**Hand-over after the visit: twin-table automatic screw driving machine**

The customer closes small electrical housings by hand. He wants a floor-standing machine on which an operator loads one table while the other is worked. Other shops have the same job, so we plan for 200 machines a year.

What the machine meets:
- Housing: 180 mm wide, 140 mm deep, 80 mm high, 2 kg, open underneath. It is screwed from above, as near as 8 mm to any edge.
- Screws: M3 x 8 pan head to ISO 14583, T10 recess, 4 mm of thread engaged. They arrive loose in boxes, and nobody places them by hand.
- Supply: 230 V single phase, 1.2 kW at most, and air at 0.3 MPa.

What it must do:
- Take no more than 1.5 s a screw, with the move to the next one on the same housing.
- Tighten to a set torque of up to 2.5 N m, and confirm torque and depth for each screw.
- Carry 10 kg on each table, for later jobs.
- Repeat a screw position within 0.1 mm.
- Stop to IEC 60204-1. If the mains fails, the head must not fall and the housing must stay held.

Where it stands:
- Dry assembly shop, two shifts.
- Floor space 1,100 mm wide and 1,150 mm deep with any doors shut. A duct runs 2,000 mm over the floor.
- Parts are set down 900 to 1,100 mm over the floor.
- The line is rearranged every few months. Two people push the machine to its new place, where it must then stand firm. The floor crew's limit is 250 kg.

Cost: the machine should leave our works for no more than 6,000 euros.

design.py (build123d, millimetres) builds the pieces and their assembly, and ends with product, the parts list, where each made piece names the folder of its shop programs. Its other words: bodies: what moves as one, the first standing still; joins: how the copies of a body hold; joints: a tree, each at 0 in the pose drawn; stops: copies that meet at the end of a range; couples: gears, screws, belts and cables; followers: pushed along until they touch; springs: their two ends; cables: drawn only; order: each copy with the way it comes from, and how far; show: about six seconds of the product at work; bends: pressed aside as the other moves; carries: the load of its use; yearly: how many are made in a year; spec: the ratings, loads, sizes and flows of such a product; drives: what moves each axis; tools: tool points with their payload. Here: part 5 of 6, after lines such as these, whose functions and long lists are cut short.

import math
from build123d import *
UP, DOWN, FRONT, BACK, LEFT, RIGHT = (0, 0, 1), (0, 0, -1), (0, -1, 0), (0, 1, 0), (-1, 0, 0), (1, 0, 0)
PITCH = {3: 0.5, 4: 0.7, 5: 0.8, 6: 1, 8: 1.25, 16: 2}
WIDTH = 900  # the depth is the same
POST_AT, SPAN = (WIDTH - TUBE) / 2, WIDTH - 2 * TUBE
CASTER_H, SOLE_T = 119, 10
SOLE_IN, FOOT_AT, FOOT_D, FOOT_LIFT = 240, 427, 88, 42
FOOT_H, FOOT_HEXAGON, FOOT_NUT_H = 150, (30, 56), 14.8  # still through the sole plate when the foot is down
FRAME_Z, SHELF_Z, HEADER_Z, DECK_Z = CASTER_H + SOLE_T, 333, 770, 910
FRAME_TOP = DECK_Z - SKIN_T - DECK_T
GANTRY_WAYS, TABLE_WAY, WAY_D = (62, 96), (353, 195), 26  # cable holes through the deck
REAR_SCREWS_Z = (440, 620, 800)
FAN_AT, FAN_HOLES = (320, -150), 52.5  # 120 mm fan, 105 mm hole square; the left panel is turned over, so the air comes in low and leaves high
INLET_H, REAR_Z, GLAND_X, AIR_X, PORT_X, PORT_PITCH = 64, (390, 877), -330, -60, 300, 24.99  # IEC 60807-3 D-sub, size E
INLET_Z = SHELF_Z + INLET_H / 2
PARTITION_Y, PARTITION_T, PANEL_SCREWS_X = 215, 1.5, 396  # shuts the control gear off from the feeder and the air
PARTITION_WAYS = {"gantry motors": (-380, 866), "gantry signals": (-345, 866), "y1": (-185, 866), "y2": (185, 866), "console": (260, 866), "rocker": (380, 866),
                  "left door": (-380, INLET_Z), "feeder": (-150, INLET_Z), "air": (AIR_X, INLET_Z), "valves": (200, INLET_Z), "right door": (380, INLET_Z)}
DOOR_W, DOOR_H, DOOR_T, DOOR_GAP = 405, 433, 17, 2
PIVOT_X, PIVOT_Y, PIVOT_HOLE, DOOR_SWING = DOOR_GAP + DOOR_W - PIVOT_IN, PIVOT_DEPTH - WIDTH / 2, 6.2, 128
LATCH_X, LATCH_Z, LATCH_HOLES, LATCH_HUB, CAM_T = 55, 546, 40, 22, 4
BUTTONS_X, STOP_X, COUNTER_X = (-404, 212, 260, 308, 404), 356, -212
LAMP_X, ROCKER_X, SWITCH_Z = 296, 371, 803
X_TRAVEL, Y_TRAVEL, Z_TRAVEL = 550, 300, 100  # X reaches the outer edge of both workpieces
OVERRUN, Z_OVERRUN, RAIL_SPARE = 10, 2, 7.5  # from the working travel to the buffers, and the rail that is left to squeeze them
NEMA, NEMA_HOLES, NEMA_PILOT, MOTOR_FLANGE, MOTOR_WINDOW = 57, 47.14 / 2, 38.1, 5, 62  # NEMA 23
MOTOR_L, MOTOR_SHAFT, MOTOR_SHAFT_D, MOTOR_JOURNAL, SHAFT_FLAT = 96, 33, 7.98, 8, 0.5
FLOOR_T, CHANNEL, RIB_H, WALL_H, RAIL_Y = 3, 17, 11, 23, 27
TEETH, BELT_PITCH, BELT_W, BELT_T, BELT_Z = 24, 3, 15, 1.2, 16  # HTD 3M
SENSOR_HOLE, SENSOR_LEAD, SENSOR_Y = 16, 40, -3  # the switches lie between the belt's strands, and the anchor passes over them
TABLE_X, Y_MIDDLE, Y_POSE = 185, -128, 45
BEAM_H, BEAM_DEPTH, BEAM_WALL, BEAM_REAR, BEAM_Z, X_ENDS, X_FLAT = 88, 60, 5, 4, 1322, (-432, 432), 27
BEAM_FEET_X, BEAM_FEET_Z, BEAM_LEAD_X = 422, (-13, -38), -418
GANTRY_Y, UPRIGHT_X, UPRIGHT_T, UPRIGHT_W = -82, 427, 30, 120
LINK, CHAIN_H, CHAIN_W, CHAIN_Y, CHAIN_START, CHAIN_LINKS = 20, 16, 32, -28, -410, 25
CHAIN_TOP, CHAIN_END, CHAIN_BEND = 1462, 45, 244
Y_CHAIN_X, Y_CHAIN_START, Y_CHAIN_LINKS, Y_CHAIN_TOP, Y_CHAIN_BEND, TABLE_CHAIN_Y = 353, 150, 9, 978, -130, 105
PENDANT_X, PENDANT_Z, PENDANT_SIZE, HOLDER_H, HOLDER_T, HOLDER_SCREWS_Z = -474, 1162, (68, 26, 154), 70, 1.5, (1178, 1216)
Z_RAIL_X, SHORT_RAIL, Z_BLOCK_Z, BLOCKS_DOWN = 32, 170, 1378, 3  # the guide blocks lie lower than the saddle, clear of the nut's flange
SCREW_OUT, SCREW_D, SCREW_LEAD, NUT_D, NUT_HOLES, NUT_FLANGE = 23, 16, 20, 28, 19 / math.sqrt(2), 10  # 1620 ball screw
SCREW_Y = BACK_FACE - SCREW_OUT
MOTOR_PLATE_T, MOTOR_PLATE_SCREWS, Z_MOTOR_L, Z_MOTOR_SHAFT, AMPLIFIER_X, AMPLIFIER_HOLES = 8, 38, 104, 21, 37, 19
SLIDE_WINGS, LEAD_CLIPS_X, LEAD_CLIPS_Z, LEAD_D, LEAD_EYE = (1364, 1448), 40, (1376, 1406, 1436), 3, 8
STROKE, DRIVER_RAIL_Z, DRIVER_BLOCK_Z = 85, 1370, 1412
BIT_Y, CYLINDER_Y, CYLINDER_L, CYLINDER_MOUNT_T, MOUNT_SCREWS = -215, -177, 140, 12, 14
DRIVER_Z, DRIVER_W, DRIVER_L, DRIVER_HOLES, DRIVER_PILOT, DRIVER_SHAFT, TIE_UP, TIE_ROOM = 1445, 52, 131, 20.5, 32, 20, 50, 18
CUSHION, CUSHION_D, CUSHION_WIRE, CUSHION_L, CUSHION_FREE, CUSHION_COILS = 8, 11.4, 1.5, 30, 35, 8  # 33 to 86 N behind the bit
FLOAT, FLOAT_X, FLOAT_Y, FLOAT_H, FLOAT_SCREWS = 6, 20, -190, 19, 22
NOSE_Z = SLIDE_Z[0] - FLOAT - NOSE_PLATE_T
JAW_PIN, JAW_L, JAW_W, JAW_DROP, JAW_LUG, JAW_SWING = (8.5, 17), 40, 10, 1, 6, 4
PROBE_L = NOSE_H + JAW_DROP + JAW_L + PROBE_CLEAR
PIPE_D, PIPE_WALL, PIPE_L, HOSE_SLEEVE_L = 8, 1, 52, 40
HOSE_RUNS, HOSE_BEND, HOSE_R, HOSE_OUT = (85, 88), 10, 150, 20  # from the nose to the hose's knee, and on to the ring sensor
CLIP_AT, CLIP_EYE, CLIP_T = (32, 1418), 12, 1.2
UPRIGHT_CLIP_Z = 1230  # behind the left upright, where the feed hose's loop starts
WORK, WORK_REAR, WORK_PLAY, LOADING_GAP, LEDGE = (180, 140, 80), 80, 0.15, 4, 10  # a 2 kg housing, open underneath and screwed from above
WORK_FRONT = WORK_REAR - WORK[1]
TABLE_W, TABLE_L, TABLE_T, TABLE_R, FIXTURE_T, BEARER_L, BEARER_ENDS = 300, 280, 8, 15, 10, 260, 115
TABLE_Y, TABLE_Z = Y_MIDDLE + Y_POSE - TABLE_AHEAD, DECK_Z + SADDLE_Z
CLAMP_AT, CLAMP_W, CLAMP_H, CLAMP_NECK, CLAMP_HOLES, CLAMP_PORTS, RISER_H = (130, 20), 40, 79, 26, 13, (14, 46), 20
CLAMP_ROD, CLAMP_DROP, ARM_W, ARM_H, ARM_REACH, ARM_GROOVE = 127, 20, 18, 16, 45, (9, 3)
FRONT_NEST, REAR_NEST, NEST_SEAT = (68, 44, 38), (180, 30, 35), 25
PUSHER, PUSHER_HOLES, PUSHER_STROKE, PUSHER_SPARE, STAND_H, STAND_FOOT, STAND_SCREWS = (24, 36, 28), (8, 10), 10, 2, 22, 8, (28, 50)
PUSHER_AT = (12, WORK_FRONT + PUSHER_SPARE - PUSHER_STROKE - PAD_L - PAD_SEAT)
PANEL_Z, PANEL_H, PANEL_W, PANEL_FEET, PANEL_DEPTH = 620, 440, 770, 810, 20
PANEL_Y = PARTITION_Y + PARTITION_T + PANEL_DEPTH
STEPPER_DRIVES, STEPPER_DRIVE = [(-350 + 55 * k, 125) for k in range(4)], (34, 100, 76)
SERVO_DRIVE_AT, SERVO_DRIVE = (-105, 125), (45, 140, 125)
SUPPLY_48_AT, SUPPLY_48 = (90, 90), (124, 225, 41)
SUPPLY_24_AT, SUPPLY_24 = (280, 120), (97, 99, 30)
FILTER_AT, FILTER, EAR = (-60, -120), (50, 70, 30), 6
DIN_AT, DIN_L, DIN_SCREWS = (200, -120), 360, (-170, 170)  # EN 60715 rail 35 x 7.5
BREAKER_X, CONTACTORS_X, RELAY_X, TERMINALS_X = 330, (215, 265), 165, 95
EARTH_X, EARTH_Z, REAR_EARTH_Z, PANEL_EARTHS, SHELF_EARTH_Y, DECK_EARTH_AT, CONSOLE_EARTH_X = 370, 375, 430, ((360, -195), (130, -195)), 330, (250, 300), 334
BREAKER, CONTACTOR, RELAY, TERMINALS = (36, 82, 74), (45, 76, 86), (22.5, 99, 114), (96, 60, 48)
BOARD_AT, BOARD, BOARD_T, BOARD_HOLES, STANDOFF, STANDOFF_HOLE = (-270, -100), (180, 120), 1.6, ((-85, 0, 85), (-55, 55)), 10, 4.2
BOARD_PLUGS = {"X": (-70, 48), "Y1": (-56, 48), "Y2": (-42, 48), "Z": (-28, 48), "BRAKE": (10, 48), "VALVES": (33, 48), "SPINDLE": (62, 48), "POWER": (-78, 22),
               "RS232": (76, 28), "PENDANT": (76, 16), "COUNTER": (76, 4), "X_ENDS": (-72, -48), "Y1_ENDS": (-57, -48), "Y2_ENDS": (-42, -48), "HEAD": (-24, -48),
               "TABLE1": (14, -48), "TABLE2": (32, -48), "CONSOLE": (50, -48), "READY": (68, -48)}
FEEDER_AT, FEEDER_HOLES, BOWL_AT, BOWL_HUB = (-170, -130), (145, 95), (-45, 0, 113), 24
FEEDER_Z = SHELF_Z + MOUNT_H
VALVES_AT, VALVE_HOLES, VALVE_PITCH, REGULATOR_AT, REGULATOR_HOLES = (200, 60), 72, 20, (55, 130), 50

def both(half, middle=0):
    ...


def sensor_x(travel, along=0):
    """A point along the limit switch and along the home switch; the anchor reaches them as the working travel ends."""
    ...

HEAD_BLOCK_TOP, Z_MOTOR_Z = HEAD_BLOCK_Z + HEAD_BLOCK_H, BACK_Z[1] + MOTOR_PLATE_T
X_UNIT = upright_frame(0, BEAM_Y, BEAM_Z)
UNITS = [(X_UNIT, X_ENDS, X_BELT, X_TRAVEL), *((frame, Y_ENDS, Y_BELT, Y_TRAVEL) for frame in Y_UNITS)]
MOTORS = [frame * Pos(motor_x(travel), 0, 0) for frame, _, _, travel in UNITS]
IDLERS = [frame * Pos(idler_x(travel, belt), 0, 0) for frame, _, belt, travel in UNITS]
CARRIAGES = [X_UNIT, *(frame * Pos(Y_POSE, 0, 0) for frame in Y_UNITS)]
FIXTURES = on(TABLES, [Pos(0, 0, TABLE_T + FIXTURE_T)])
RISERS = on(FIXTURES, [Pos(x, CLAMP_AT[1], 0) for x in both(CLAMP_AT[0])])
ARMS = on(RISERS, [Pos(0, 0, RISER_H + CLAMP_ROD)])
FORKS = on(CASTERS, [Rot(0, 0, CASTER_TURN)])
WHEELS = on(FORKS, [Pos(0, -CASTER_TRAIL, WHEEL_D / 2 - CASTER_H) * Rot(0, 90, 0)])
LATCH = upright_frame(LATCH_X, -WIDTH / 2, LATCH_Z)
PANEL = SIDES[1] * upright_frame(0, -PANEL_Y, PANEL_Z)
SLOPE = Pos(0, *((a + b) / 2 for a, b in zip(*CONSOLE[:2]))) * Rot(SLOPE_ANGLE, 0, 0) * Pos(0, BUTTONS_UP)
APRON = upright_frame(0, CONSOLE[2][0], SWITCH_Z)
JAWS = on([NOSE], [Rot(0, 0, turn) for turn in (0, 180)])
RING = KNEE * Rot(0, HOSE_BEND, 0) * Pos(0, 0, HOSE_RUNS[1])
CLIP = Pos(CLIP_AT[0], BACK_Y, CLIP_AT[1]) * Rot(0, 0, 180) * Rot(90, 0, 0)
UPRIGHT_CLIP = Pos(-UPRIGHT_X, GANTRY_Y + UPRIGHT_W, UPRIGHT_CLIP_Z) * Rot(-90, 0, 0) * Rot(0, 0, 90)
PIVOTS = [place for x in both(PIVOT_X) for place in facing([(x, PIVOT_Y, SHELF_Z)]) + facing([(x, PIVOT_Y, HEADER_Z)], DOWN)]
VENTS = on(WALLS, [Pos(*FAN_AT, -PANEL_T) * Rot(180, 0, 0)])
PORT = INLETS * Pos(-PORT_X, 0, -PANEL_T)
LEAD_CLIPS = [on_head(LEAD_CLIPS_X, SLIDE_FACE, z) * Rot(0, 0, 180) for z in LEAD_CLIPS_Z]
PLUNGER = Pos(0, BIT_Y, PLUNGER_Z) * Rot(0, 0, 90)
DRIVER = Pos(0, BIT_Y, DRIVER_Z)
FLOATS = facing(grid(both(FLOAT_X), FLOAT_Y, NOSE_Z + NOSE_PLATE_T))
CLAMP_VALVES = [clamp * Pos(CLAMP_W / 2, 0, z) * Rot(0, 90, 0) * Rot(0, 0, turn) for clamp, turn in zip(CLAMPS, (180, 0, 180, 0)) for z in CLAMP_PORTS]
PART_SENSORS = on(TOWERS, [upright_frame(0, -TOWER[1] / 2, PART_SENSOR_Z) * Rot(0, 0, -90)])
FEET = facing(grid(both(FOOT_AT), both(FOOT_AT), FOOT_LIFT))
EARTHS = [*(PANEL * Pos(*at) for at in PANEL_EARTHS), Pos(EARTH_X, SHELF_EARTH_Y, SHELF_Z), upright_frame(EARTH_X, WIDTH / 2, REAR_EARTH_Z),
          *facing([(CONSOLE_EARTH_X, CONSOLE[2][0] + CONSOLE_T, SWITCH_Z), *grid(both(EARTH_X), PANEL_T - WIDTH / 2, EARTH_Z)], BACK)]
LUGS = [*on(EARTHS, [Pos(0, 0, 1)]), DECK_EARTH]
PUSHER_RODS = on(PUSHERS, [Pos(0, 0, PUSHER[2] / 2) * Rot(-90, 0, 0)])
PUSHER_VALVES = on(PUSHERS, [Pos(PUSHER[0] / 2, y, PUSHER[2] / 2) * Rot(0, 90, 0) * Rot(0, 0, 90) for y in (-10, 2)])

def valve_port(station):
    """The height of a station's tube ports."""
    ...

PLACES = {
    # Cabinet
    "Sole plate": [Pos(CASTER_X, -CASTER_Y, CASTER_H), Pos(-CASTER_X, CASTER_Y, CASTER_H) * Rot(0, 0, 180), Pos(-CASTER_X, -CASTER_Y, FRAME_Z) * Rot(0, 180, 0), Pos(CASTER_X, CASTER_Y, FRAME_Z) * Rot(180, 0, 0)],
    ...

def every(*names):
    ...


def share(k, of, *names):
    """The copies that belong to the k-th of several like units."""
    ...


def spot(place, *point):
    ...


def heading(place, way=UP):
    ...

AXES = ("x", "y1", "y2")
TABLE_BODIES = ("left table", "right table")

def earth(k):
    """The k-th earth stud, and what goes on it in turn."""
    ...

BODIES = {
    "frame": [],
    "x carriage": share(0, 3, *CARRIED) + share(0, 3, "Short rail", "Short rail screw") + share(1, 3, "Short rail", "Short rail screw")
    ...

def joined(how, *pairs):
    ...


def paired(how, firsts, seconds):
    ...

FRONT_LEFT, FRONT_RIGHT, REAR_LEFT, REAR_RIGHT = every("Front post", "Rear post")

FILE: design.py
# MIG welds: each side's rails and panels between its two posts
WALL_WELDS = [([FRONT_LEFT, FRONT_RIGHT], ["Frame rail-1", "Door rail-1", "Door rail-2", "Front rail-1", "Lower panel-1"]),
              ([REAR_LEFT, REAR_RIGHT], ["Frame rail-2", "Frame rail-5", "Top rail-1", "Lower panel-2", "Inlet panel-1"]),
              ([FRONT_RIGHT, REAR_RIGHT], ["Frame rail-3", "Frame rail-6", "Gantry rail-2", "Lower panel-3", "Side panel-1"]),
              ([FRONT_LEFT, REAR_LEFT], ["Frame rail-4", "Frame rail-7", "Gantry rail-1", "Lower panel-4", "Side panel-2"])]
# Glue is structural adhesive under the skin and retaining compound in the round seats. Set screws but the bit's, and the screws without a patch on travelling parts and feeder, get thread locker.
JOINS = [
    *paired("weld", every("Sole plate"), (FRONT_RIGHT, REAR_LEFT, FRONT_LEFT, REAR_RIGHT)), *paired("weld", every("Sole plate"), ["Frame rail-1", "Frame rail-2"] * 2),
    *paired("weld", every("Earth stud"), ("Electrical panel-1", "Electrical panel-1", "Shelf-2", "Rear panel-1", "Console-1", "Left door-1", "Right door-1")),
    *paired("crimp", every("Post nut"), [post for post in (REAR_LEFT, REAR_RIGHT) for _ in REAR_SCREWS_Z]), *paired("crimp", every("Hinge nut"), every("Door rail") * 2),
    *joined("crimp", (every("Deck nut"), ["Front rail-1"])),
    *joined("weld", *WALL_WELDS, (["Shelf-1"], every("Frame rail")[:4]), (["Shelf-2"], ["Door rail-1", *every("Frame rail")[4:]]), (["Mullion-1"], every("Door rail")),
            (every("Shelf rail", "Partition"), ["Shelf-2"]), (["Partition-1"], every("Gantry rail", "Side panel")), (["Console-1"], every("Left cheek", "Right cheek")),
            (["Pendant pocket-1"], ["Pendant holder-1"])),
    ["Deck skin-1", "Deck-1", "glue"], ["Feed pipe-1", "Nose-1", "glue"], ["Spindle bearing inner ring-1", "Bit holder-1", "glue"],
    *joined("press", (every("Deck dowel", "Deck pin") + every("Grommet")[:4], ["Deck-1"]), (every("Grommet")[4:], ["Gantry rail-1"]),
            *((share(k, 3, "Lead bush"), [base]) for k, base in enumerate(every("Beam", "Y base"))), (["Beam bush-1"], ["Beam-1"]),
            (["Beam dowel-1"], ["Left upright-1"]), (["Beam pin-1"], ["Right upright-1"]), (every("Standoff", "Panel nut"), ["Electrical panel-1"]), (share(0, 2, "Clinch nut"), ["Left cheek-1"]),
            (share(1, 2, "Clinch nut"), ["Right cheek-1"]), (every("Float bush"), ["Float block-1"]), (["Bit guide-1"], ["Nose plate-1"]), (every("Jaw pin"), ["Nose-1"]),
            (["Lower bearing inner ring-1"], ["Ball screw-1"]), (["Spindle bearing outer ring-1"], ["Spindle carrier-1"]),
            (every("Shelf nut"), ["Shelf-2"]), (every("Partition nut", "Partition bush"), ["Partition-1"]),
            (every("Head dowel", "Motor plate dowel"), ["Back plate-1"]), (every("Slide dowel"), ["Z saddle-1"]), (["Plunger pin-1"], ["Plunger-1"]),
            *((share(k, 3, "Chain nut"), [bracket]) for k, bracket in enumerate(every("Head chain bracket", "Table chain bracket"))),
            *((share(k, 2, "Table dowel", "Table pin"), [f"Table-{k + 1}"]) for k in range(2))),
    *joined("glue", *((share(k, 3, "Idler bearing outer ring"), [f"Idler-{k + 1}"]) for k in range(3))),
    *paired("glue", every("Outboard bearing inner ring"), every("Belt motor shaft")), *paired("glue", every("Z buffer"), every("Lower bearing block", "Upper bearing block")),
    *joined("snap", (["Rocker case-1", "Counter-1"], ["Console-1"])),
    *joined("clamp", (every("Breaker", "Contactor", "Safety relay", "Terminal row"), ["DIN rail-1"]), (["Coupling-1"], ["Ball screw-1", "Z motor shaft-1"]),
            (["Hose sleeve-1"], ["Feed pipe-1"]), (["Hose sleeve-1", "Ring sensor-1"], ["Hose end-1"])),
    ["Cable tie-1", "Driver motor-1", "tie"], ["Pendant-1", "Pendant holder-1", "rests"],
]


def joint(name, kind, base, moves, place, axis, span=None, **more):
    return {"name": name, "type": kind, "on": base, "moves": moves, "at": spot(place), "axis": list(axis), **({"range": list(span)} if span else {}), **more}


X_RANGE, Y_RANGE, Z_RANGE = both(X_TRAVEL / 2 + OVERRUN), both(Y_TRAVEL / 2 + OVERRUN, -Y_POSE), (-Z_TRAVEL - Z_OVERRUN, Z_OVERRUN)
CLAMP_TURNS, FOOT_SOLES = (90, -90, 90, -90), (3, 2, 1, 4)
FOOT_NUT_RUN = round(360 * (FOOT_LIFT + FOOT_HEXAGON[1] + FOOT_NUT_H - CASTER_H) / PITCH[16])
JOINTS = [
    joint("x", "slide", "frame", "x carriage", CARRIAGES[0], RIGHT, X_RANGE),
    joint("z", "slide", "x carriage", "z slide", Pos(0, SCREW_Y, Z_BLOCK_Z), UP, Z_RANGE),
    joint("z screw", "hinge", "x carriage", "z screw", Pos(0, SCREW_Y, HEAD_BLOCK_TOP), UP),
    joint("stroke", "slide", "z slide", "driver", Pos(0, CYLINDER_Y, DRIVER_Z), UP, (-STROKE, 0)),
    joint("spindle", "hinge", "driver", "spindle", DRIVER, DOWN),
    joint("cushion", "slide", "spindle", "bit", PLUNGER, UP, (0, CUSHION), holds_by="load"),
    joint("float", "slide", "z slide", "nose", FLOATS[0], UP, (0, FLOAT), holds_by="load"),
    *(joint(f"jaw {k + 1}", "hinge", "nose", f"jaw {k + 1}", jaw * Pos(0, JAW_PIN[0], -JAW_PIN[1]), heading(jaw, RIGHT), (0, JAW_SWING)) for k, jaw in enumerate(JAWS)),
    *(joint(axis, "slide", "frame", body, place, BACK, Y_RANGE) for axis, body, place in zip(AXES[1:], TABLE_BODIES, CARRIAGES[1:])),
    *(joint(f"{axis} pulley", "hinge", "frame", f"{axis} pulley", place, heading(place)) for axis, place in zip(AXES, MOTORS)),
    *(joint(f"{axis} idler", "hinge", "frame", f"{axis} idler", place * Pos(0, 0, BELT_Z), heading(place)) for axis, place in zip(AXES, IDLERS)),
    *(joint(f"clamp {k + 1}", "screw", TABLE_BODIES[k // 2], f"clamp {k + 1}", ARMS[k], UP, sorted((0, turn)), pitch=-CLAMP_DROP * 360 / turn) for k, turn in enumerate(CLAMP_TURNS)),
    *(joint(f"pusher {k + 1}", "slide", TABLE_BODIES[k], f"pusher {k + 1}", PUSHER_RODS[k], BACK, (0, PUSHER_STROKE)) for k in range(2)),
    joint("left door", "hinge", "frame", "left door", PIVOTS[0], DOWN, (0, DOOR_SWING), holds_by="hand"),
    joint("right door", "hinge", "frame", "right door", PIVOTS[2], UP, (0, DOOR_SWING), holds_by="hand", after={"latch": 90}),
    joint("latch", "hinge", "right door", "latch", LATCH * Pos(0, LATCH_HUB, 0), FRONT, (0, 90), holds_by=["Latch handle-1", "Latch case-1"]),
    *(joint(f"swivel {k + 1}", "hinge", "frame", f"fork {k + 1}", place, UP) for k, place in enumerate(FORKS)),
    *(joint(f"wheel {k + 1}", "hinge", f"fork {k + 1}", f"wheel {k + 1}", place, heading(place)) for k, place in enumerate(WHEELS)),
    # the feet stand raised for rolling; each is screwed down to the floor, and its nut is run back up against the sole plate
    *(joint(f"foot {k}", "screw", "frame", f"foot {k}", place, UP, (-360 * FOOT_LIFT / PITCH[16], 0), pitch=PITCH[16], holds_by=[f"Foot nut-{k}", f"Sole plate-{sole}"], after={f"foot nut {k}": -360})
      for k, place, sole in zip(range(1, 5), FEET, FOOT_SOLES)),
    *(joint(f"foot nut {k}", "screw", f"foot {k}", f"foot nut {k}", place * Pos(0, 0, CASTER_H - FOOT_LIFT), UP, (FOOT_NUT_RUN, 0), pitch=PITCH[16], holds_by=[f"Foot nut-{k}", f"Sole plate-{sole}"])
      for k, place, sole in zip(range(1, 5), FEET, FOOT_SOLES)),
    joint("fan", "hinge", "frame", "fan", VENTS[1], heading(VENTS[1])),
]


def stop(name, at, a, b):
    return {"joint": name, "at": at, "between": [a, b]}


STOPS = [
    *(stop(axis, end, f"Carriage-{k + 1}", f"Buffer-{4 * k + 1 + 2 * n}") for k, axis in enumerate(AXES) for n, end in enumerate(Y_RANGE if k else X_RANGE)),
    *(stop("z", end, "Ball nut-1", buffer) for end, buffer in zip(Z_RANGE, every("Z buffer"))),
    *(stop("stroke", end, "Cylinder rod-1", "Cylinder-1") for end in (-STROKE, 0)), *(stop("cushion", end, "Plunger pin-1", "Bit holder-1") for end in (0, CUSHION)),
    *(stop(f"jaw {k}", 0, f"Jaw-{k}", "Nose-1") for k in (1, 2)),
    stop("float", 0, "Float rod-1", "Float bush-2"), stop("float", FLOAT, "Nose plate-1", "Float block-1"),
    *(stop(f"{side.lower()} door", at, f"{side} door-1", other) for side, post in (("Left", FRONT_LEFT), ("Right", FRONT_RIGHT)) for at, other in ((0, "Mullion-1"), (DOOR_SWING, post))),
]

BELTS = ("X belt-1", "Y belt-1", "Y belt-2")
COUPLES = [
    *({"follows": f"{axis} pulley", "drive": axis, "ratio": -360 / (TEETH * BELT_PITCH), "between": [f"Pulley-{k + 1}", f"Belt anchor-{k + 1}"], "belt": BELTS[k]} for k, axis in enumerate(AXES)),
    *({"follows": f"{axis} idler", "drive": f"{axis} pulley", "between": [f"Idler-{k + 1}", f"Pulley-{k + 1}"], "belt": BELTS[k]} for k, axis in enumerate(AXES)),
    {"follows": "z screw", "drive": "z", "ratio": -360 / SCREW_LEAD, "between": ["Ball screw-1", "Ball nut-1"], "unit": True},
]

# Belt axes: 1.15 N m running and 1.95 N m holding on a pitch radius of 11.5 mm; a loaded table of 17 kg at 3 m/s2 asks 66 N.
#   The belts are set to 160 N a strand, so that the short strand stays taut at peak force; the outboard bearing shares that pull with the motor.
#   Should a table run in at 1 m/s, its 8.5 J squeeze two buffers (440 N/mm together) by 6 mm, with the blocks still on their rails.
# Z: 0.7 and 1.2 N m on a lead of 20 mm at 90 per cent, against 37 N of weight and 80 N of thrust. Air at 0.3 MPa.
# Stroke: the driver's 2 kg at 400 mm/s are 0.16 J, which the cylinder's air cushions take. The bit meets the screw within the lower cushion, and then
#   yields on its spring (6.6 N/mm) while the thread draws the screw in; the full 71 N of air and weight press the spring 6 mm of its 8.
# Spindle: 0.48 N m through 7:1 at 90 per cent; it runs down at 800 rpm and tightens slowly. A screw takes 0.3 s to reach, 0.4 s of strokes and 0.6 s to drive.
DRIVES = [
    *({"joint": axis, "by": [f"Belt motor-{k + 1}", f"Belt motor shaft-{k + 1}"], "rated": 100, "peak": 170, "speed": 1000} for k, axis in enumerate(AXES)),
    {"joint": "z", "by": ["Z motor-1", "Z motor shaft-1"], "rated": 200, "peak": 330, "speed": 500, "brake": True},
    {"joint": "stroke", "by": ["Cylinder-1", "Cylinder rod-1"], "rated": 50, "peak": 52, "speed": 400},
    {"joint": "spindle", "by": ["Driver motor-1", "Driver shaft-1"], "rated": 2.5, "peak": 5, "speed": 4800},
    *({"joint": f"clamp {k}", "by": [f"Swing clamp-{k}", f"Clamp rod-{k}"], "rated": 1.2, "peak": 1.4, "speed": 300} for k in range(1, 5)),
    *({"joint": f"pusher {k}", "by": [f"Pusher-{k}", f"Pusher rod-{k}"], "rated": 30, "peak": 34, "speed": 100} for k in (1, 2)),
]


def put(copies, way=UP, travel=60):
    return {"put": every(copies) if isinstance(copies, str) else copies, "from": list(way), "travel": travel}


def one_by_one(copies, way=UP, travel=60):
    return [put([copy], way, travel) for copy in copies]


def along_axis(copies, travel=60, way=UP):
    """Steps for copies that come in along their own axis, those of one direction together."""
    ways = {}
    for copy in every(copies) if isinstance(copies, str) else copies:
        name, _, k = copy.rpartition("-")
        ways.setdefault(tuple(heading(PLACES[name][int(k) - 1], way)), []).append(copy)
    return [put(alike, way, travel) for way, alike in ways.items()]


def group(name, steps, way=UP, travel=60, path=None):
    return [{"group": name, "steps": steps}, {"put": [f"@{name}"], "path": path} if path else put([f"@{name}"], way, travel)]


def from_inside(name, *moves):
    """Screws that are brought in through the cabinet's back, or its doorways if they lie ahead of the partition; moves lead from their seats into the cabinet."""
    steps = []
    for side in (-1, 1):
        for ahead, way_out in ((True, [[0, 0, -120], [0, -WIDTH, 0]]), (False, [[0, WIDTH / 2, 0]])):
            copies = [copy for copy, place in zip(every(name), PLACES[name]) if side * place.position.X > 0 and (place.position.Y < PARTITION_Y) == ahead]
            steps += [{"put": copies, "path": [*moves, [-side * 60, 0, 0], *way_out]}] if copies else []
    return steps


def by_doorway(copies, *moves, **more):
    """What comes in through a doorway; moves lead from its seat to behind that opening."""
    return {"put": every(copies) if isinstance(copies, str) else copies, "path": [*moves, [0, -WIDTH, 0]], **more}


def earthing(k):
    return [step for copy in earth(k) for step in along_axis([copy], 15)]


def bearing(name, k):
    return [f"{name} inner ring-{k}", f"{name} outer ring-{k}"]


def belt_unit(k, rails, rail_screws, plates, plate_screws, cover):
    """Builds up the unit of axis k on its base."""
    frame = UNITS[k][0]
    out, back, idler_end, motor_end = (heading(frame, way) for way in (UP, DOWN, RIGHT, LEFT))
    behind = [[200 * v for v in back], *([[0, -WIDTH, 0]] if k else [])]

    def its(*names):
        return share(k, 3, *names)
    return [
        put(rails, out), put(rail_screws, out), put(its("Guide block"), idler_end, 520), put(its("Home sensor", "Limit sensor", "Lead bush"), out), put(its("Home sensor screw", "Limit sensor screw"), out),
        *group(f"motor {k + 1}", [put(its("Belt motor", "Belt motor shaft")), put(its("Pulley"), out), *along_axis(its("Pulley screw")), put(bearing("Outboard bearing", k + 1), out)], path=behind),
        {"put": its("Belt motor screw"), "path": behind}, put(its("Tensioner"), out), put(its("Tensioner screw"), out),
        *group(f"idler {k + 1}", [put(its("Idler")), put(bearing("Idler bearing", 2 * k + 1), out), put(bearing("Idler bearing", 2 * k + 2), out)], out), put(its("Idler screw"), out),
        put(its("Belt anchor"), out), {"put": [BELTS[k]], "in_place": "wound"}, *along_axis(its("Grip screw")),  # the endless belt is laid over its wheels
        put(its("Carriage"), out), put(its("Block screw", "Anchor screw"), out), put(its("End stop"), out), put(its("End stop screw"), out), *along_axis(its("Buffer"), 10),
        put(plates[:1], motor_end), put(plates[1:], idler_end), *along_axis(plate_screws), put(its("Tension screw"), idler_end), put([cover], out), put(its("Cover screw"), out),
    ]

def table(k):
    def its(*names):
        return share(k, 2, *names)
    fixture = [
        put(its("Fixture plate")), put(its("Clamp riser", "Locating post", "Sprung post", "Front nest", "Rear nest", "Stop tower", "Locator spacer", "Pusher stand")),
        put(its("Ball plunger"), RIGHT, 30),
        *(put(share(2 * k + n, 4, "Swing clamp", "Clamp rod")) for n in range(2)), put(its("Riser screw", "Nest screw", "Pillar screw"), DOWN),
        put(its("Part sensor"), UP, 60), put(its("Part sensor screw"), FRONT, 20), put(its("Stop finger", "Side locator")), put(its("Finger screw", "Locator screw", "Stand screw"), UP, 80),
        put(its("Pusher", "Pusher rod")), put(its("Pusher screw")), put(its("Pusher pad"), BACK, 30), *along_axis(its("Pusher valve", "Clamp valve"), 20),
        *(step for n in (2 * k, 2 * k + 1) for step in group(f"arm {n + 1}", [put(share(n, 4, "Clamp pad")), put(share(n, 4, "Pad nut")), put(share(n, 4, "Clamp arm"))])),
        put(its("Arm screw")),
    ]
    return [put(its("Table bearer")), *group(f"table {k + 1}", [put(its("Table")), put(its("Table dowel", "Table pin"))]), put(its("Table screw", "Bearer screw")),
            *group(f"bracket {k + 1}", [put(its("Table chain bracket")), put(share(k + 1, 3, "Chain nut"), DOWN, 10)]), *along_axis(its("Table bracket screw")),
            *group(f"fixture {k + 1}", fixture), *one_by_one(its("Fixture screw"))]


RAILS = every("Frame rail")
CABINET_ORDER = [
    put("Sole plate"), put(every("Front post", "Rear post")), put(RAILS[:2], UP, 800), put(RAILS[2:4], UP, 800), put(["Shelf-1"], UP, 800),
    put(["Door rail-1", RAILS[4]], UP, 650), put(RAILS[5:], UP, 650), *group("shelf", [put(["Shelf-2"]), put("Shelf nut", DOWN, 30), put("Shelf rail", DOWN)], UP, 650),
    *group("partition", [put("Partition"), put("Partition nut", FRONT, 10)], UP, 650), put(["Mullion-1"]), put(["Door rail-2"], UP, 150),
    put(every("Front rail", "Top rail")), put("Gantry rail"), *along_axis(every("Lower panel", "Inlet panel")), *along_axis("Side panel"), *earthing(3),
    *along_axis(every("Post nut", "Hinge nut", "Deck nut", "Partition bush"), 20),
    *(put(share(k, 4, "Caster plate", "Caster fork", "Caster wheel"), DOWN) for k in range(4)),
    *({"put": [bolt for n, bolt in enumerate(every("Caster bolt")) if n % 4 // 2 == k], "path": [[0, 0, -14], [(2 * k - 1) * 60, 0, 0], [0, 0, -120]]} for k in range(2)),
    *(step for k in range(4) for step in group(f"foot {k + 1}", [put(share(k, 4, "Foot")), put(share(k, 4, "Foot nut"), UP, 100)], DOWN)),
    put("Feeder mount", UP, 20), put(every("Feeder", "Feeder bowl"), UP, 620), put("Bowl screw", UP, 40), put(every("Valves", "Regulator"), UP, 620), put("Shelf screw", UP, 620),
    put(every("Mains gland", "Air inlet"), BACK), put(every("Inlet nut", "Serial socket"), FRONT), put("Socket screw", BACK),
    *group("console", [put("Console"), put("Left cheek", LEFT), put("Right cheek", RIGHT), *one_by_one(every("Clinch nut"), FRONT, 12), *earthing(5), *along_axis(every("Push button", "Power lamp", "Stop button")),
                       *along_axis(every("Button nut", "Stop button nut"), 42), put(every("Rocker case", "Rocker"), FRONT), *along_axis(every("Counter", "Counter digits", "Counter screen"))], FRONT),
    *from_inside("Console screw", [0, 90, 0]),
    *group("deck", [put("Deck"), put("Deck skin"), put(every("Deck dowel", "Deck pin") + every("Grommet")[:4]),
                    *one_by_one(["Earth lug-8", "Earth washer-8", "Earth screw-1"], DOWN)]), put(every("Grommet")[4:], DOWN), put(every("Corner screw", "Deck front screw")), *from_inside("Deck screw", [0, 0, -70]),
    put(every("Fan frame", "Fan rotor"), RIGHT), put("Fan guard", RIGHT), {"put": every("Air filter"), "path": [[-60, 0, 0], [0, 0, 60], [0, WIDTH / 2, 0]]}, *along_axis(every("Fan screw", "Guard screw")),
]
PINS, WASHERS = every("Hinge pin"), every("Hinge washer")
DOOR_ORDER = [
    put("Door catch", FRONT), by_doorway("Catch screw", [0, 60, 0], [-200, 0, 0]),
    *group("right door", [put("Right door"), *earthing(7)], FRONT), put(WASHERS[2:4], FRONT), put(WASHERS[5:], FRONT),
    *(by_doorway([pin], [0, 0, up], [0, 60, 0], [-600, 0, 0]) for pin, up in zip(PINS[2:], (20, -20))),
    put(every("Latch case", "Latch button", "Latch handle"), FRONT), *(by_doorway(name, [0, 60, 0], [-200, 0, 0]) for name in ("Latch screw", "Latch cam", "Cam washer", "Cam screw")),
    *group("left door", [put("Left door"), *earthing(6)], FRONT), put(WASHERS[:2], FRONT), put(WASHERS[4:5], FRONT),
    *(by_doorway([pin], [0, 0, up], [0, 60, 0], [600, 0, 0], aside=dict.fromkeys(BODIES["right door"] + BODIES["latch"], [DOOR_W, -DOOR_W, 0])) for pin, up in zip(PINS[:2], (20, -20))),
]
GANTRY_ORDER = [
    put("Y base"), by_doorway("Y base screw", [0, 0, -200]),
    *(step for k in range(2) for step in belt_unit(k + 1, share(k, 2, "Y rail"), share(k, 2, "Y rail screw"), share(k, 2, "Y front plate", "Y rear plate"), share(k, 2, "Y plate screw"), f"Y cover-{k + 1}")),
    put(every("Left upright", "Right upright")), *from_inside("Upright screw", [0, 0, -80]), put(every("Beam dowel", "Beam pin")), put("Beam"), put("Beam bush", BACK), put("Beam screw", UP, 120),
    *belt_unit(0, every("X rail"), every("X rail screw"), every("Beam end"), every("Beam end screw"), "Beam cover-1"),
]
HEAD_ORDER = [
    put("Back plate"), put("Head dowel", BACK), put("Motor plate dowel"),
    *group("head bracket", [put("Head chain bracket"), put(share(0, 3, "Chain nut"), DOWN, 10)], BACK), put(["Hose clip-1"], BACK), put([*every("Head bracket screw"), "Clip screw-1"], BACK),
    put("Lower bearing block", FRONT), put(share(0, 2, "Bearing block screw"), BACK), put(["Z buffer-1"]),
    put(every("Short rail")[:2], FRONT), put(share(0, 3, "Short rail screw") + share(1, 3, "Short rail screw"), FRONT), put("Z block", UP, 150),
    *group("ball screw", [put("Z saddle"), put("Slide dowel", FRONT), put(every("Ball screw", "Ball nut"), UP, 200), put("Ball nut screw"), put(bearing("Lower bearing", 1), DOWN)], path=[[0, 0, 18], [0, -80, 0]]),
    put("Saddle screw", FRONT), put("Head spacer", FRONT), put("Head sensor", FRONT), put("Head sensor screw", FRONT),
    *group("fixed bearing", [put("Upper bearing block"), put(["Z buffer-2"], DOWN), put(bearing("Upper bearing", 1)), put(bearing("Upper bearing", 2)), put("Bearing retainer"), put("Retainer screw")], UP, 80),
    put(share(1, 2, "Bearing block screw"), BACK), put("Bearing spacer"), put("Lock nut"), put("Coupling"), put("Motor plate"), put("Motor plate screw"),
    put(every("Z motor", "Z motor shaft")), put("Z motor screw", UP, 130), put("Amplifier"), put("Amplifier screw"),
    *group("slide", [put("Z slide"), put(["Short rail-3"], FRONT), put(share(2, 3, "Short rail screw"), FRONT), put("Driver block", UP, 120), put(every("Float block", "Cylinder mount", "Lead clip"), FRONT),
                     put("Slide rear screw", BACK), put("Lead clip screw", FRONT), put(every("Float bush")[::2], DOWN, 20), put(every("Float bush")[1::2], UP, 20)], FRONT), put("Slide screw", FRONT),
    put("Float spring", DOWN),
    *group("nose", [put("Nose plate"), put("Nose", DOWN), put(every("Nose screw")[:2]), put("Bit guide"), put(["Jaw-1"], BACK), put(["Jaw-2"], FRONT), put("Jaw pin", LEFT),
                    *along_axis("Jaw spring"), *along_axis("Jaw spring screw"), put("Nose foot", DOWN), put(["Nose screw-3"]), *along_axis("Feed pipe"), *along_axis("Hose sleeve")], DOWN), put("Float rod"),
    *group("housing", [put("Driver housing"), put("Floating joint"), put("Spindle carrier", DOWN), put("Carrier screw", DOWN), put(bearing("Spindle bearing", 1), DOWN)], FRONT), put("Housing screw", FRONT, 80),
    *group("cylinder", [put(every("Cylinder", "Cylinder rod", "Depth switch", "Top switch")), put("Rod nut", DOWN)], UP, 100), put("Cylinder valve", LEFT),
    *group("driver", [put(every("Driver motor", "Driver shaft")), put("Bit holder", DOWN), put("Holder set screw", FRONT), put("Cushion spring", DOWN, 70), put("Plunger", DOWN), put("Plunger pin", FRONT),
                      put("Bit", DOWN), put("Bit screw", RIGHT), {"put": every("Cable tie"), "in_place": "tied"}], UP, 240),
    put("Driver screw", UP, 160),
]
PANEL_ORDER = [
    put("Electrical panel"), put(every("Standoff", "Panel nut"), FRONT), *earthing(1), *earthing(2),
    put(every("Stepper drive", "Servo drive", "Motor supply", "Control supply", "Mains filter", "DIN rail", "Controller board"), BACK),
    put(every("Unit screw", "DIN rail screw", "Board screw"), BACK, 150), put(every("Terminal row", "Safety relay", "Contactor", "Breaker"), LEFT, 360),
]
ORDER = [
    *CABINET_ORDER, *GANTRY_ORDER, put("Head bearer", FRONT), *group("head", HEAD_ORDER, FRONT, 150), put("Back plate screw", BACK, 30), *along_axis("Hose end"), *along_axis("Ring sensor"),
    put(["Hose clip-2"], BACK), put(["Clip screw-2"], BACK),
    put(every("X chain", "Y chain"), UP, 40), put("Chain screw"), *table(0), *table(1), put("Chain end"), put("Chain end screw"),
    *group("holder", [put("Pendant holder"), put("Pendant pocket", FRONT)], FRONT, 120), put("Holder screw", FRONT),
    put(every("Pendant", "Pendant cap", "Pendant screen", "Pendant keys", "Pendant button"), UP, 90),
    *group("panel", PANEL_ORDER, BACK, 260), put("Panel screw", BACK, 260), *DOOR_ORDER, *group("rear", [put("Rear panel"), *earthing(4)], BACK), put("Rear panel screw", BACK),
]


LOADING, NOSE_PRESS, EDGE_IN = -Y_POSE - Y_TRAVEL / 2, 1, 8
WORKING_Z = TABLE_Z + TABLE_T + FIXTURE_T + NEST_SEAT + WORK[2] - NOSE_Z + PROBE_L - NOSE_PRESS
OUTER, INNER = both(EDGE_IN - WORK[0] / 2, TABLE_X)
FRONT_ROW, REAR_ROW = BIT_Y - TABLE_Y - WORK_FRONT - EDGE_IN, BIT_Y - TABLE_Y - WORK_REAR + EDGE_IN


def drive_screw(turns):
    """Down until the foot stands on the work, drive the screw, and up again."""
    return [{"move": {"z": WORKING_Z}, "seconds": 0.3}, {"move": {"stroke": -STROKE, "spindle": 360 * turns, "cushion": 6, "float": NOSE_PRESS}, "seconds": 0.6},
            {"move": {"z": 0, "stroke": 0, "cushion": 0, "float": 0}, "seconds": 0.3}]


def hold(k, shut):
    return {f"clamp {2 * k + 1}": shut * CLAMP_TURNS[0], f"clamp {2 * k + 2}": shut * CLAMP_TURNS[1], f"pusher {k + 1}": shut * PUSHER_STROKE}


SHOW = [
    {"move": {**hold(0, 1), "x": -OUTER, "y1": FRONT_ROW, "y2": LOADING}, "seconds": 0.9}, *drive_screw(4),
    {"move": {"x": -INNER, "y1": REAR_ROW, **hold(1, 1)}, "seconds": 0.5}, *drive_screw(8),
    {"move": {"x": OUTER, "y1": LOADING, "y2": FRONT_ROW}, "seconds": 0.9}, *drive_screw(12),
    {"move": {**hold(0, 0), **hold(1, 0), "x": 0, "y1": 0, "y2": 0}, "seconds": 0.8},
]

BLACK, GREY, AIR, CLEAR_HOSE, EARTH = "black rubber", "grey rubber", "#e4e2dc plastic", "#cfcfcf plastic", "#9ab820 plastic"
WHITE = "#bdbdbd plastic"


def cable(d, finish, *legs, radius=None):
    """Each leg is a body and the corners that the cable follows on it; between two legs it hangs free."""
    through = []
    for body, corners in legs:
        points = [Vector(p) for p in corners]
        ways = [(b - a).normalized() for a, b in zip(points, points[1:])]
        marks = [(points[0], ways[0])]
        for k in range(1, len(points) - 1):
            room = min((points[k] - points[k + n]).length * (0.98 if k + n in (0, len(points) - 1) else 0.49) for n in (-1, 1))
            lead = min((radius or 4 * d) * math.tan(math.radians(ways[k - 1].get_angle(ways[k])) / 2), room)
            marks += [(points[k] - ways[k - 1] * lead, ways[k - 1]), (points[k] + ways[k] * lead, ways[k])] if lead > 0.5 else []
        through += [[body, [round(v, 1) for v in p], [round(v, 3) for v in way]] for p, way in [*marks, (points[-1], ways[-1])]]
    return {"d": d, "finish": finish, "through": through}


def terminal(at, size, x=0):
    return spot(PANEL, at[0] + x, at[1] - size[1] / 2 + 6, size[2] + 12)


def din_terminal(x, size, side, shift=0):
    return spot(PANEL, x + shift, DIN_AT[1] + side * (size[1] / 2 - 7), size[2] - 18)


def plug(name):
    return spot(PANEL, BOARD_AT[0] + BOARD_PLUGS[name][0], BOARD_AT[1] + BOARD_PLUGS[name][1], STANDOFF + BOARD_T)


def ahead(point, lane):
    """From a terminal straight out to one of the lanes between the electrical panel and the rear cover."""
    return [point, (point[0], PANEL_Y + 154 + 4 * lane, point[2])]


def link(d, finish, a, b, lane=0):
    return cable(d, finish, ("frame", ahead(a, lane) + ahead(b, lane)[::-1]))


def forward(start, lane, way, place=0):
    """From a terminal through one of the partition's bushes, which has six places round its middle."""
    lead, (x, z), turn = ahead(start, lane), PARTITION_WAYS[way], math.radians(60 * place)
    x, z = x + 6.5 * math.cos(turn), z + 6.5 * math.sin(turn)
    return [*lead, (x, lead[1][1], min(z, FRAME_TOP - 60)), *([(x, PANEL_Y + 100, z)] if z > PANEL_Z else []), (x, PARTITION_Y - 45, z)]


def to_console(d, finish, lead, place, depth, x, z):
    """Forward under the deck, over the door header and into the back of a console unit."""
    return cable(d, finish, ("frame", [*lead, (x, 100, z), (x, -WIDTH / 2 - 4, z), spot(place, 0, 0, -depth - 16), spot(place, 0, 0, -depth)]))


def onto_lug(k, way):
    """The end of an earth wire, which comes to its lug from this side."""
    lug, out = Vector(spot(LUGS[k], 0, 0, 1.5)), Vector(heading(LUGS[k]))
    return [lug + Vector(way) * 22 + out * 14, lug + Vector(way) * 18, lug + Vector(way) * 4]


def earth_bar(k):
    return din_terminal(TERMINALS_X, TERMINALS, -1, 51 - 6 * k)


def to_door(k, side, body):
    """Along the shelf's edge to the hinge, where it hangs in a loop."""
    x = side * (EARTH_X + 24)
    return cable(3, EARTH, ("frame", [*forward(earth_bar(k), k % 4, body), (x, 120, SHELF_Z + 12), (x, -340, SHELF_Z + 12), (x, -340, EARTH_Z + 90)]), (body, onto_lug(k, UP)))


def up_the_gantry(lead, hole, dx, dy, top):
    """Through one of the deck's holes and up behind the left upright."""
    x, y = -POST_AT + dx, GANTRY_WAYS[hole] + dy
    return [*lead, (x + 50, y, FRAME_TOP - 130), (x, y, FRAME_TOP - 90), (x, y, top)]


X_LOW, X_HIGH = BEAM_Z + BEAM_H / 2 + CHAIN_H / 2, CHAIN_TOP + CHAIN_H / 2


def through_x_chain(lead, hole, dx, dy, across, up, onward):
    y, rise = CHAIN_Y + across, up_the_gantry(lead, hole, dx, dy, X_LOW + up)
    return [("frame", [*rise, (-POST_AT - 14, y, X_LOW + up), (CHAIN_BEND, y, X_LOW + up)]), ("x carriage", [(CHAIN_BEND, y, X_HIGH - up), *((p[0], y, X_HIGH - up) if len(p) == 1 else p for p in onward)])]


def through_y_chain(k, start, across, onward):
    """From the cabinet up through the deck, round the chain, and on to the table."""
    side, low, high = 2 * k - 1, DECK_Z + CHAIN_H / 2, Y_CHAIN_TOP + CHAIN_H / 2
    x, y = side * Y_CHAIN_X + across, TABLE_WAY[1] + (3 if across % 8 else -3)
    back = TABLE_Y + TABLE_CHAIN_Y + LINK + 22
    return [("frame", [*start, (x, y - 30, FRAME_TOP - 130), (x, y, FRAME_TOP - 90), (x, y, low + 22), (x, Y_CHAIN_START + 14, low), (x, Y_CHAIN_BEND, low)]),
            (TABLE_BODIES[k], [(x, Y_CHAIN_BEND, high), (x, back, high), *onward])]


def from_valve(station, port):
    x, y = VALVES_AT[0] + (station - 2.5) * VALVE_PITCH, VALVES_AT[1] - 16 * port
    return [(x, y, SHELF_Z + valve_port(station)), (x, y, SHELF_Z + 190 + 8 * station)]


def into(valve, length=24):
    """The last straight of a tube, into a speed valve."""
    return [spot(valve, 0, 16 + length, 8), spot(valve, 0, 16, 8)]


def on_table(k, *points):
    return [spot(FIXTURES[k], *p) for p in points]


def table_lines(k):
    """Air for the clamps and the pusher, and the lead of the reed switches and the part sensor."""
    side, body, rear = 2 * k - 1, TABLE_BODIES[k], TABLE_L / 2
    outer, inner = (CLAMP_VALVES[4 * k + 2 * n:4 * k + 2 * n + 2] for n in (k, 1 - k))
    lines = []
    for n in range(2):
        tee = into(outer[n], 30)
        lines += [
            cable(4, AIR, *through_y_chain(k, from_valve(2 + k, n), side * (4 + 4 * n), [*on_table(k, (side * (172 + 4 * n), rear + 7, 44 + 22 * n)), *tee])),
            cable(4, AIR, (body, [tee[0], *on_table(k, (side * 146, 84, 34 + 12 * n), (side * 110, rear - 9 + 5 * n, 6), (side * 40, rear + 5 + 5 * n, 3), (-side * 60, rear + 5 + 5 * n, 3), (-side * 150, rear - 35, 20 + 12 * n)), *into(inner[n])])),
            cable(4, AIR, *through_y_chain(k, from_valve(4 + k, n), -side * 4 * n, [*on_table(k, (side * (122 - 5 * n), rear + 9, 12), (side * (118 - 5 * n), 90, 3), (side * 156, 64, 3 + 4 * n), (side * 156, -10, 3 + 4 * n),
                                                                                                (side * (120 - 6 * n), -100 + 6 * n, 3), (side * 60 + 30, -rear - 2 + 6 * n, 3), (80, PUSHER_AT[1] - 26 + 12 * n, 50)), *into(PUSHER_VALVES[2 * k + n], 18)])),
        ]
    lead = spot(PART_SENSORS[k], 27, 0, 3.5)
    lead_y = lead[1] - TABLE_Y
    lines += [cable(4, BLACK, *through_y_chain(k, forward(plug(f"TABLE{k + 1}"), 2 + k, AXES[k + 1], 4), -side * 8, [*on_table(k, (side * 100, rear + 15, 46), (side * 40, lead_y, 38)), Vector(lead) + (side * 5, 0, -3), lead]))]
    lines += [cable(2.5, BLACK, (body, [spot(RISERS[2 * k + n], 0, CLAMP_W / 2 - 1.5, RISER_H + 60), spot(RISERS[2 * k + n], 0, CLAMP_W / 2 + 14, RISER_H + 44), *on_table(k, ((2 * n - 1) * 96, lead_y, 38)), Vector(lead) + ((2 * n - 1) * 5, 0, -3), lead]))
              for n in range(2)]
    x, low, high = side * Y_CHAIN_X, DECK_Z + CHAIN_H / 2, Y_CHAIN_TOP + CHAIN_H / 2
    return lines + [cable(11, "black plastic", ("frame", [(x + dx, Y_CHAIN_START - LINK * Y_CHAIN_LINKS, low), (x + dx, Y_CHAIN_BEND, low)]),
                          (body, [(x + dx, Y_CHAIN_BEND, high), (x + dx, TABLE_Y + TABLE_CHAIN_Y - LINK, high)])) for dx in (-10.5, -3.5, 3.5, 10.5)]


def to_switch(k, end, below):
    """Up through the floor of unit k, and over into the tail of its limit switch (end 0) or home switch (end 1)."""
    frame, _, _, travel = UNITS[k]
    hole, tail = (sensor_x(travel, along)[end] for along in (SENSOR_LEAD, 24))
    return [spot(frame, x, SENSOR_Y, z) for x, z in ((hole, -below), (hole, 19), (tail, 19), (tail, FLOOR_T + 7))]


def y_unit_lines(k):
    axis, drive = AXES[k + 1], terminal(STEPPER_DRIVES[k + 1], STEPPER_DRIVE, 10)
    socket = [spot(MOTORS[k + 1], NEMA / 2 + 6 + out, 0, 12 - MOTOR_L) for out in (400, 0)]
    return [cable(7, BLACK, ("frame", [*forward(drive, k, axis), *socket])),
            *(cable(2.5, BLACK, ("frame", [*forward(plug(f"Y{k + 1}_ENDS"), k, axis, 2 + end), *to_switch(k + 1, end, 44 + 8 * end)])) for end in range(2))]


def x_switch_line(end):
    """Into the beam from behind, and along its hollow past the motor."""
    y, z, onward = 3 * end - 1.5, -24 - 4 * end, to_switch(0, end, 24 + 4 * end)
    inside = [(BEAM_LEAD_X, y, -BEAM_DEPTH - 20), (BEAM_LEAD_X, y, z - 10), (BEAM_LEAD_X + 4, 35, z), (sensor_x(X_TRAVEL, SENSOR_LEAD)[end] - 10, 35, z)]
    return cable(2.5, BLACK, ("frame", [*up_the_gantry(forward(plug("X_ENDS"), end, "gantry signals", end), 1, 2 * end - 4, 15 * end - 7, BEAM_Z - 40), *(spot(X_UNIT, *p) for p in inside), *onward]))


def spare_loop(dy, low, out):
    """One of the driver's two leads, from the conduit's end down through the cable tie and back up to its socket."""
    tie, y = -DRIVER_W / 2 - TIE_ROOM, BIT_Y + dy
    return cable(4, BLACK, ("driver", [CONDUIT[2][1][-1], (-70, y, 1545), (tie + 4, y, 1515), (tie + 4, y, 1470), (out, y, low + 40), (out, y, low), (out + 24, y, low), (tie + 12, y, 1470),
                                       (tie + 12, y, 1520), (-56, y, DRIVER_SOCKET[2]), (DRIVER_SOCKET[0], y, DRIVER_SOCKET[2])]))


X_SOCKET = [spot(MOTORS[0], -NEMA / 2 - 6 - out, 0, 12 - MOTOR_L) for out in (26, 0)]
Z_SOCKET = [(-NEMA / 2 - 6 - out, SCREW_Y, Z_MOTOR_Z + Z_MOTOR_L - 12) for out in (30, 0)]
DRIVER_SOCKET = (-DRIVER_W / 2 - 6, BIT_Y, DRIVER_Z + DRIVER_L - 12)
CONDUIT = [("x carriage", [(-50, -62, X_HIGH - 9), (-100, -80, X_HIGH - 15)]), ("z slide", [(-146, -130, 1480), (-145, -138, 1500)]), ("driver", [(-84, -200, 1578), (-76, -203, 1578), (-48, -213, 1570)])]
AMPLIFIER_IN = [(AMPLIFIER_X, SCREW_Y - 18, Z_MOTOR_Z + z) for z in (14, 24, 34)]
LEAD_X, LEAD_Y = spot(LEAD_CLIPS[0], 0, -LEAD_EYE, LEAD_D / 2 + CLIP_T)[:2]
FEED_OUT = (FEEDER_AT[0] + 100, FEEDER_AT[1] + 114, FEEDER_Z + 166)
CLIP_Y, CLIP_Z = spot(CLIP, 0, -CLIP_EYE, PIPE_D / 2 + CLIP_T)[1:]
RISE_X, RISE_Y = spot(UPRIGHT_CLIP, 0, -CLIP_EYE, PIPE_D / 2 + CLIP_T)[:2]
HOSE_CREST, HOSE_TURN_X = spot(RING, 0, 0, HOSE_OUT + 38), 168  # the loop for Z is wide enough for a screw's head to pass
MAINS_IN = [(GLAND_X, WIDTH / 2 + 130, 12), (GLAND_X, WIDTH / 2 + 110, INLET_Z), (GLAND_X, PANEL_Y + 130, INLET_Z)]
BREAKER_IN, AIR_Z = din_terminal(BREAKER_X, BREAKER, -1), SHELF_Z + 110

# Supply rails
#   230 V, 10 A: cord, gland, breaker, rocker, filter, terminal row. It feeds the 24 V supply and, through both contactors, the 48 V supply and the feeder.
#   No mains goes above the deck, and ahead of the partition it runs only in sheathed cable, to the rocker and the feeder.
#   Earth: the cord's core has its own stud. From the terminal row a wire goes to each of panel, frame, rear panel, console, doors and deck; supplies and feeder have a core in their cables.
#   48 V, 12.5 A: four stepper drives (4.2 A a phase for X, Y1 and Y2, 3 A for Z) and the servo drive (4 A, 8 A while it tightens).
#   A 7 mm hybrid cable takes power and encoder to each motor, and the brake's pair to Z.
#   24 V, 3.2 A: controller board (2 A), safety relay with contactor coils (0.5 A), fan (0.13 A). The board makes 5 V, 1 A for its logic.
# Inputs, each through an optocoupler: X_ENDS, Y1_ENDS, Y2_ENDS (home and limit); HEAD (Z home, seating depth, bit up, screw passed); TABLE1, TABLE2 (clamps shut, clamps open, part there);
#   CONSOLE (two starts, pause, home); SPINDLE (torque reached, alarm); READY (stop; pressure switch and the stepper drives' alarm contacts in series). The blast waits for bit up.
# Outputs: step and direction at X, Y1, Y2 and Z; SPINDLE (run); VALVES (bit, blast, and two coils for each table's clamps and pusher); BRAKE (through a pole of the second contactor).
# One RS485 line joins board, pendant, counter and servo drive: it sets torque, speed and direction, and brings back the torque reached.
# The stop button opens both channels of the safety relay (IEC 60204-1, category 1). Its instant contacts drop the valves' common and the board's stop input:
#   the blast ends, the bit draws back, and the motors brake all axes within 0.2 s. Clamps and pushers stay as they are, on their detented valves, also if the mains fails. Check valves keep the clamps shut without air.
#   After 0.5 s its delayed contacts drop both contactors: drives and feeder lose power, and the Z brake closes. The button to its left resets it, and starts nothing.
CABLES = [
    # mains
    cable(9, BLACK, ("frame", [*MAINS_IN, (BREAKER_IN[0], MAINS_IN[2][1], BREAKER_IN[2]), BREAKER_IN])),
    to_console(6, GREY, forward(din_terminal(BREAKER_X, BREAKER, 1), 0, "rocker"), APRON * Pos(ROCKER_X + 5, 0, 0), 20, ROCKER_X + 8, 822),
    to_console(6, GREY, forward(terminal(FILTER_AT, FILTER, -11), 1, "rocker", 2), APRON * Pos(ROCKER_X - 5, 0, 0), 20, ROCKER_X - 8, 822),
    link(6, GREY, terminal(FILTER_AT, FILTER, 10), din_terminal(TERMINALS_X, TERMINALS, -1, -39)),
    link(5, GREY, din_terminal(TERMINALS_X, TERMINALS, 1, -39), terminal(SUPPLY_24_AT, SUPPLY_24, 35), 1),
    link(6, GREY, din_terminal(TERMINALS_X, TERMINALS, 1, -27), din_terminal(CONTACTORS_X[0], CONTACTOR, 1, -6), 2),
    link(5, GREY, din_terminal(CONTACTORS_X[0], CONTACTOR, -1, -6), din_terminal(CONTACTORS_X[1], CONTACTOR, -1, -6)),
    link(6, GREY, din_terminal(CONTACTORS_X[1], CONTACTOR, 1, -6), terminal(SUPPLY_48_AT, SUPPLY_48, 50)),
    cable(5, GREY, ("frame", [*forward(din_terminal(CONTACTORS_X[1], CONTACTOR, 1, -17), 4, "feeder"), (FEEDER_AT[0] + 100, 40, FEEDER_Z + 40), (FEEDER_AT[0] + 100, FEEDER_AT[1] + 70, FEEDER_Z + 40)])),
    # earth
    cable(3, EARTH, ("frame", [MAINS_IN[2], spot(EARTHS[0], -22, 0, 100), *onto_lug(0, RIGHT)])),
    *(cable(3, EARTH, ("frame", [*ahead(earth_bar(k), k % 4), *onto_lug(k, way)])) for k, way in ((1, LEFT), (2, LEFT))),
    cable(3, EARTH, ("frame", [*ahead(earth_bar(7), 3), (DECK_EARTH_AT[0], PANEL_Y + 166, FRAME_TOP - 50), *onto_lug(7, BACK)])),
    cable(3, EARTH, ("frame", [*ahead(earth_bar(3), 3), (EARTH_X - 60, PANEL_Y + 150, EARTH_Z + 20), *onto_lug(3, LEFT)])),
    cable(3, EARTH, ("frame", [*forward(earth_bar(4), 0, "rocker", 4), (CONSOLE_EARTH_X, 100, 826), *onto_lug(4, UP)])),
    to_door(5, -1, "left door"), to_door(6, 1, "right door"),
    # 48 V and 24 V
    link(6, "#b02020 plastic", terminal(SUPPLY_48_AT, SUPPLY_48, -27), terminal(SERVO_DRIVE_AT, SERVO_DRIVE, 13), 4),
    *(link(5, "#b02020 plastic", terminal(SUPPLY_48_AT, SUPPLY_48, 7 * k - 55), terminal(at, STEPPER_DRIVE, -10), k) for k, at in enumerate(STEPPER_DRIVES)),
    link(4, "#2850b0 plastic", terminal(SUPPLY_24_AT, SUPPLY_24, -42), plug("POWER"), 4),
    link(4, "#2850b0 plastic", terminal(SUPPLY_24_AT, SUPPLY_24, -35), din_terminal(RELAY_X, RELAY, 1, -8), 2),
    cable(3, BLACK, ("frame", [*ahead(terminal(SUPPLY_24_AT, SUPPLY_24, -28), 1), (-POST_AT - 6, PANEL_Y + 158, 640), spot(VENTS[1], 0, 0, 13)[:1] + [FAN_AT[0], 640], spot(VENTS[1], 0, -60, 13)])),
    # stop circuit and console
    to_console(5, "yellow plastic", forward(din_terminal(RELAY_X, RELAY, 1, 3), 3, "console"), SLOPE * Pos(STOP_X, 0, 0), 40, STOP_X, 842),
    *(link(3, "#2850b0 plastic", din_terminal(RELAY_X, RELAY, -1, 6 * k - 3), din_terminal(x, CONTACTOR, -1, 17), 1 + k) for k, x in enumerate(CONTACTORS_X)),
    link(3, GREY, din_terminal(RELAY_X, RELAY, -1, -8), plug("READY"), 3),
    *(to_console(3, GREY, forward(din_terminal(RELAY_X, RELAY, 1, 8) if k == 3 else plug("CONSOLE"), k, *(("console", k) if k else ("gantry signals", 4))), SLOPE * Pos(x, 0, 0), 29, lane, 846)
      for k, (x, lane) in enumerate(zip(BUTTONS_X, (-398, 232, 260, 308, 398)))),
    to_console(3, GREY, forward(terminal(SUPPLY_24_AT, SUPPLY_24, -21), 2, "console", 5), APRON * Pos(LAMP_X, 0, 0), 22, LAMP_X, 818),
    to_console(4, GREY, forward(plug("COUNTER"), 1, "gantry signals", 5), SLOPE * Pos(COUNTER_X - 24, 0, 0), 24, COUNTER_X - 24, 846),
    # signals in the cabinet
    *(link(4, GREY, plug(name), terminal(at, STEPPER_DRIVE), k) for k, (name, at) in enumerate(zip(("X", "Y1", "Y2", "Z"), STEPPER_DRIVES))),
    link(5, GREY, plug("SPINDLE"), terminal(SERVO_DRIVE_AT, SERVO_DRIVE, -15), 1), link(3, GREY, terminal(STEPPER_DRIVES[0], STEPPER_DRIVE, -4), plug("READY"), 5),
    *(link(3, GREY, terminal(a, STEPPER_DRIVE, -4), terminal(b, STEPPER_DRIVE, -4)) for a, b in zip(STEPPER_DRIVES, STEPPER_DRIVES[1:])),
    link(3, GREY, plug("BRAKE"), din_terminal(CONTACTORS_X[1], CONTACTOR, -1, 6), 5), link(3, GREY, din_terminal(CONTACTORS_X[1], CONTACTOR, 1, 6), terminal(STEPPER_DRIVES[3], STEPPER_DRIVE, 4), 6),
    link(3, GREY, plug("VALVES"), din_terminal(RELAY_X, RELAY, 1, -3), 6),
    *(cable(d, GREY, ("frame", [*forward(start, 2 * k, "valves", 2 * k), (VALVES_AT[0] + 10 - 20 * k, VALVES_AT[1] + 80, SHELF_Z + 36), (VALVES_AT[0] + 10 - 20 * k, VALVES_AT[1] + 55, SHELF_Z + 36)]))
      for k, (d, start) in enumerate(((3, din_terminal(RELAY_X, RELAY, -1, 8)), (7, plug("VALVES"))))),
    cable(3, GREY, ("frame", [*forward(plug("READY"), 6, "valves", 4), (125, 150, INLET_Z + 30), (115, REGULATOR_AT[1] - 80, AIR_Z), (REGULATOR_AT[0] + 20, REGULATOR_AT[1] - 80, AIR_Z), (REGULATOR_AT[0] + 20, REGULATOR_AT[1] - 45, AIR_Z)])),
    cable(4, GREY, ("frame", [*ahead(plug("RS232"), 0), (PORT_X, PANEL_Y + 154, INLET_Z), spot(PORT, 0, 0, -11)])),
    # air supply and feed hose
    cable(8, "#3070c0 plastic", ("frame", [(AIR_X, WIDTH / 2 - 16, INLET_Z), (AIR_X, REGULATOR_AT[1] + 30, INLET_Z), (AIR_X, REGULATOR_AT[1], AIR_Z), (REGULATOR_AT[0] - 40, REGULATOR_AT[1], AIR_Z)])),
    cable(8, "#3070c0 plastic", ("frame", [(REGULATOR_AT[0] + 40, REGULATOR_AT[1], AIR_Z), (140, REGULATOR_AT[1], AIR_Z), (85, VALVES_AT[1] + 12, SHELF_Z + 12), (VALVES_AT[0] - 64, VALVES_AT[1] + 12, SHELF_Z + 12)])),
    *(cable(4, AIR, ("frame", [*from_valve(1, n), (FEEDER_AT[0] + 72, FEEDER_AT[1] + y, FEEDER_Z + 240), (FEEDER_AT[0] + 72, FEEDER_AT[1] + y, FEEDER_Z + 194)])) for n, y in enumerate((50, 30))),
    # the feed hose has a loop behind the beam for the X travel, from its clip on the upright to that on the head, and one ahead of the head's clip for Z
    cable(8, CLEAR_HOSE, ("frame", [FEED_OUT, (FEED_OUT[0], 130, FEED_OUT[2]), (4 - POST_AT, GANTRY_WAYS[1] + 4, 640), (4 - POST_AT, GANTRY_WAYS[1] + 4, DECK_Z + 30), (RISE_X, GANTRY_WAYS[1] + 4, DECK_Z + 110),
                                    (RISE_X, RISE_Y, UPRIGHT_CLIP_Z - 60), (RISE_X, RISE_Y, UPRIGHT_CLIP_Z + 110), (-385, 200, 1380)]),
          ("x carriage", [(-125, 170, CLIP_Z), (-125, CLIP_Y, CLIP_Z), (HOSE_TURN_X, CLIP_Y, CLIP_Z)]), ("nose", [(HOSE_TURN_X, BIT_Y, HOSE_CREST[2]), HOSE_CREST, spot(RING, 0, 0, HOSE_OUT)]), radius=HOSE_R),
    # gantry
    cable(7, BLACK, ("frame", [*up_the_gantry(forward(terminal(STEPPER_DRIVES[0], STEPPER_DRIVE, 10), 0, "gantry motors"), 0, -2, -6, BEAM_Z - 80), *X_SOCKET])), x_switch_line(0), x_switch_line(1),
    cable(5, BLACK, ("frame", [*up_the_gantry(forward(plug("PENDANT"), 2, "gantry signals", 2), 1, -5, 2, PENDANT_Z + 170), (-UPRIGHT_X - 24, GANTRY_WAYS[0], X_LOW - 6), (-UPRIGHT_X - 24, GANTRY_Y + 20, X_LOW - 6),
                               (PENDANT_X + 18, GANTRY_Y - 14, PENDANT_Z + 186), (PENDANT_X + 18, GANTRY_Y - 14, PENDANT_Z + PENDANT_SIZE[2])])),
    cable(7, BLACK, *through_x_chain(forward(terminal(STEPPER_DRIVES[3], STEPPER_DRIVE, 10), 3, "gantry motors", 2), 0, 6, -1, 9, 0, [(-52,), (-56, -80, 1400), (-52, -136, 1400), (-50, -136, 1510), *Z_SOCKET])),
    cable(7, BLACK, *through_x_chain(forward(terminal(SERVO_DRIVE_AT, SERVO_DRIVE), 4, "gantry motors", 4), 0, 1, 6, -9, 0, [(-20,)]), *CONDUIT), spare_loop(4, 1386, -62), spare_loop(-4, 1428, -58),
    cable(5, BLACK, *through_x_chain(forward(plug("HEAD"), 5, "gantry signals", 3), 0, -6, 2, -2.5, -3, [(-22,), (-22, -70, 1492), (AMPLIFIER_X, -70, 1506), (AMPLIFIER_X, SCREW_Y + 12, 1506)])),
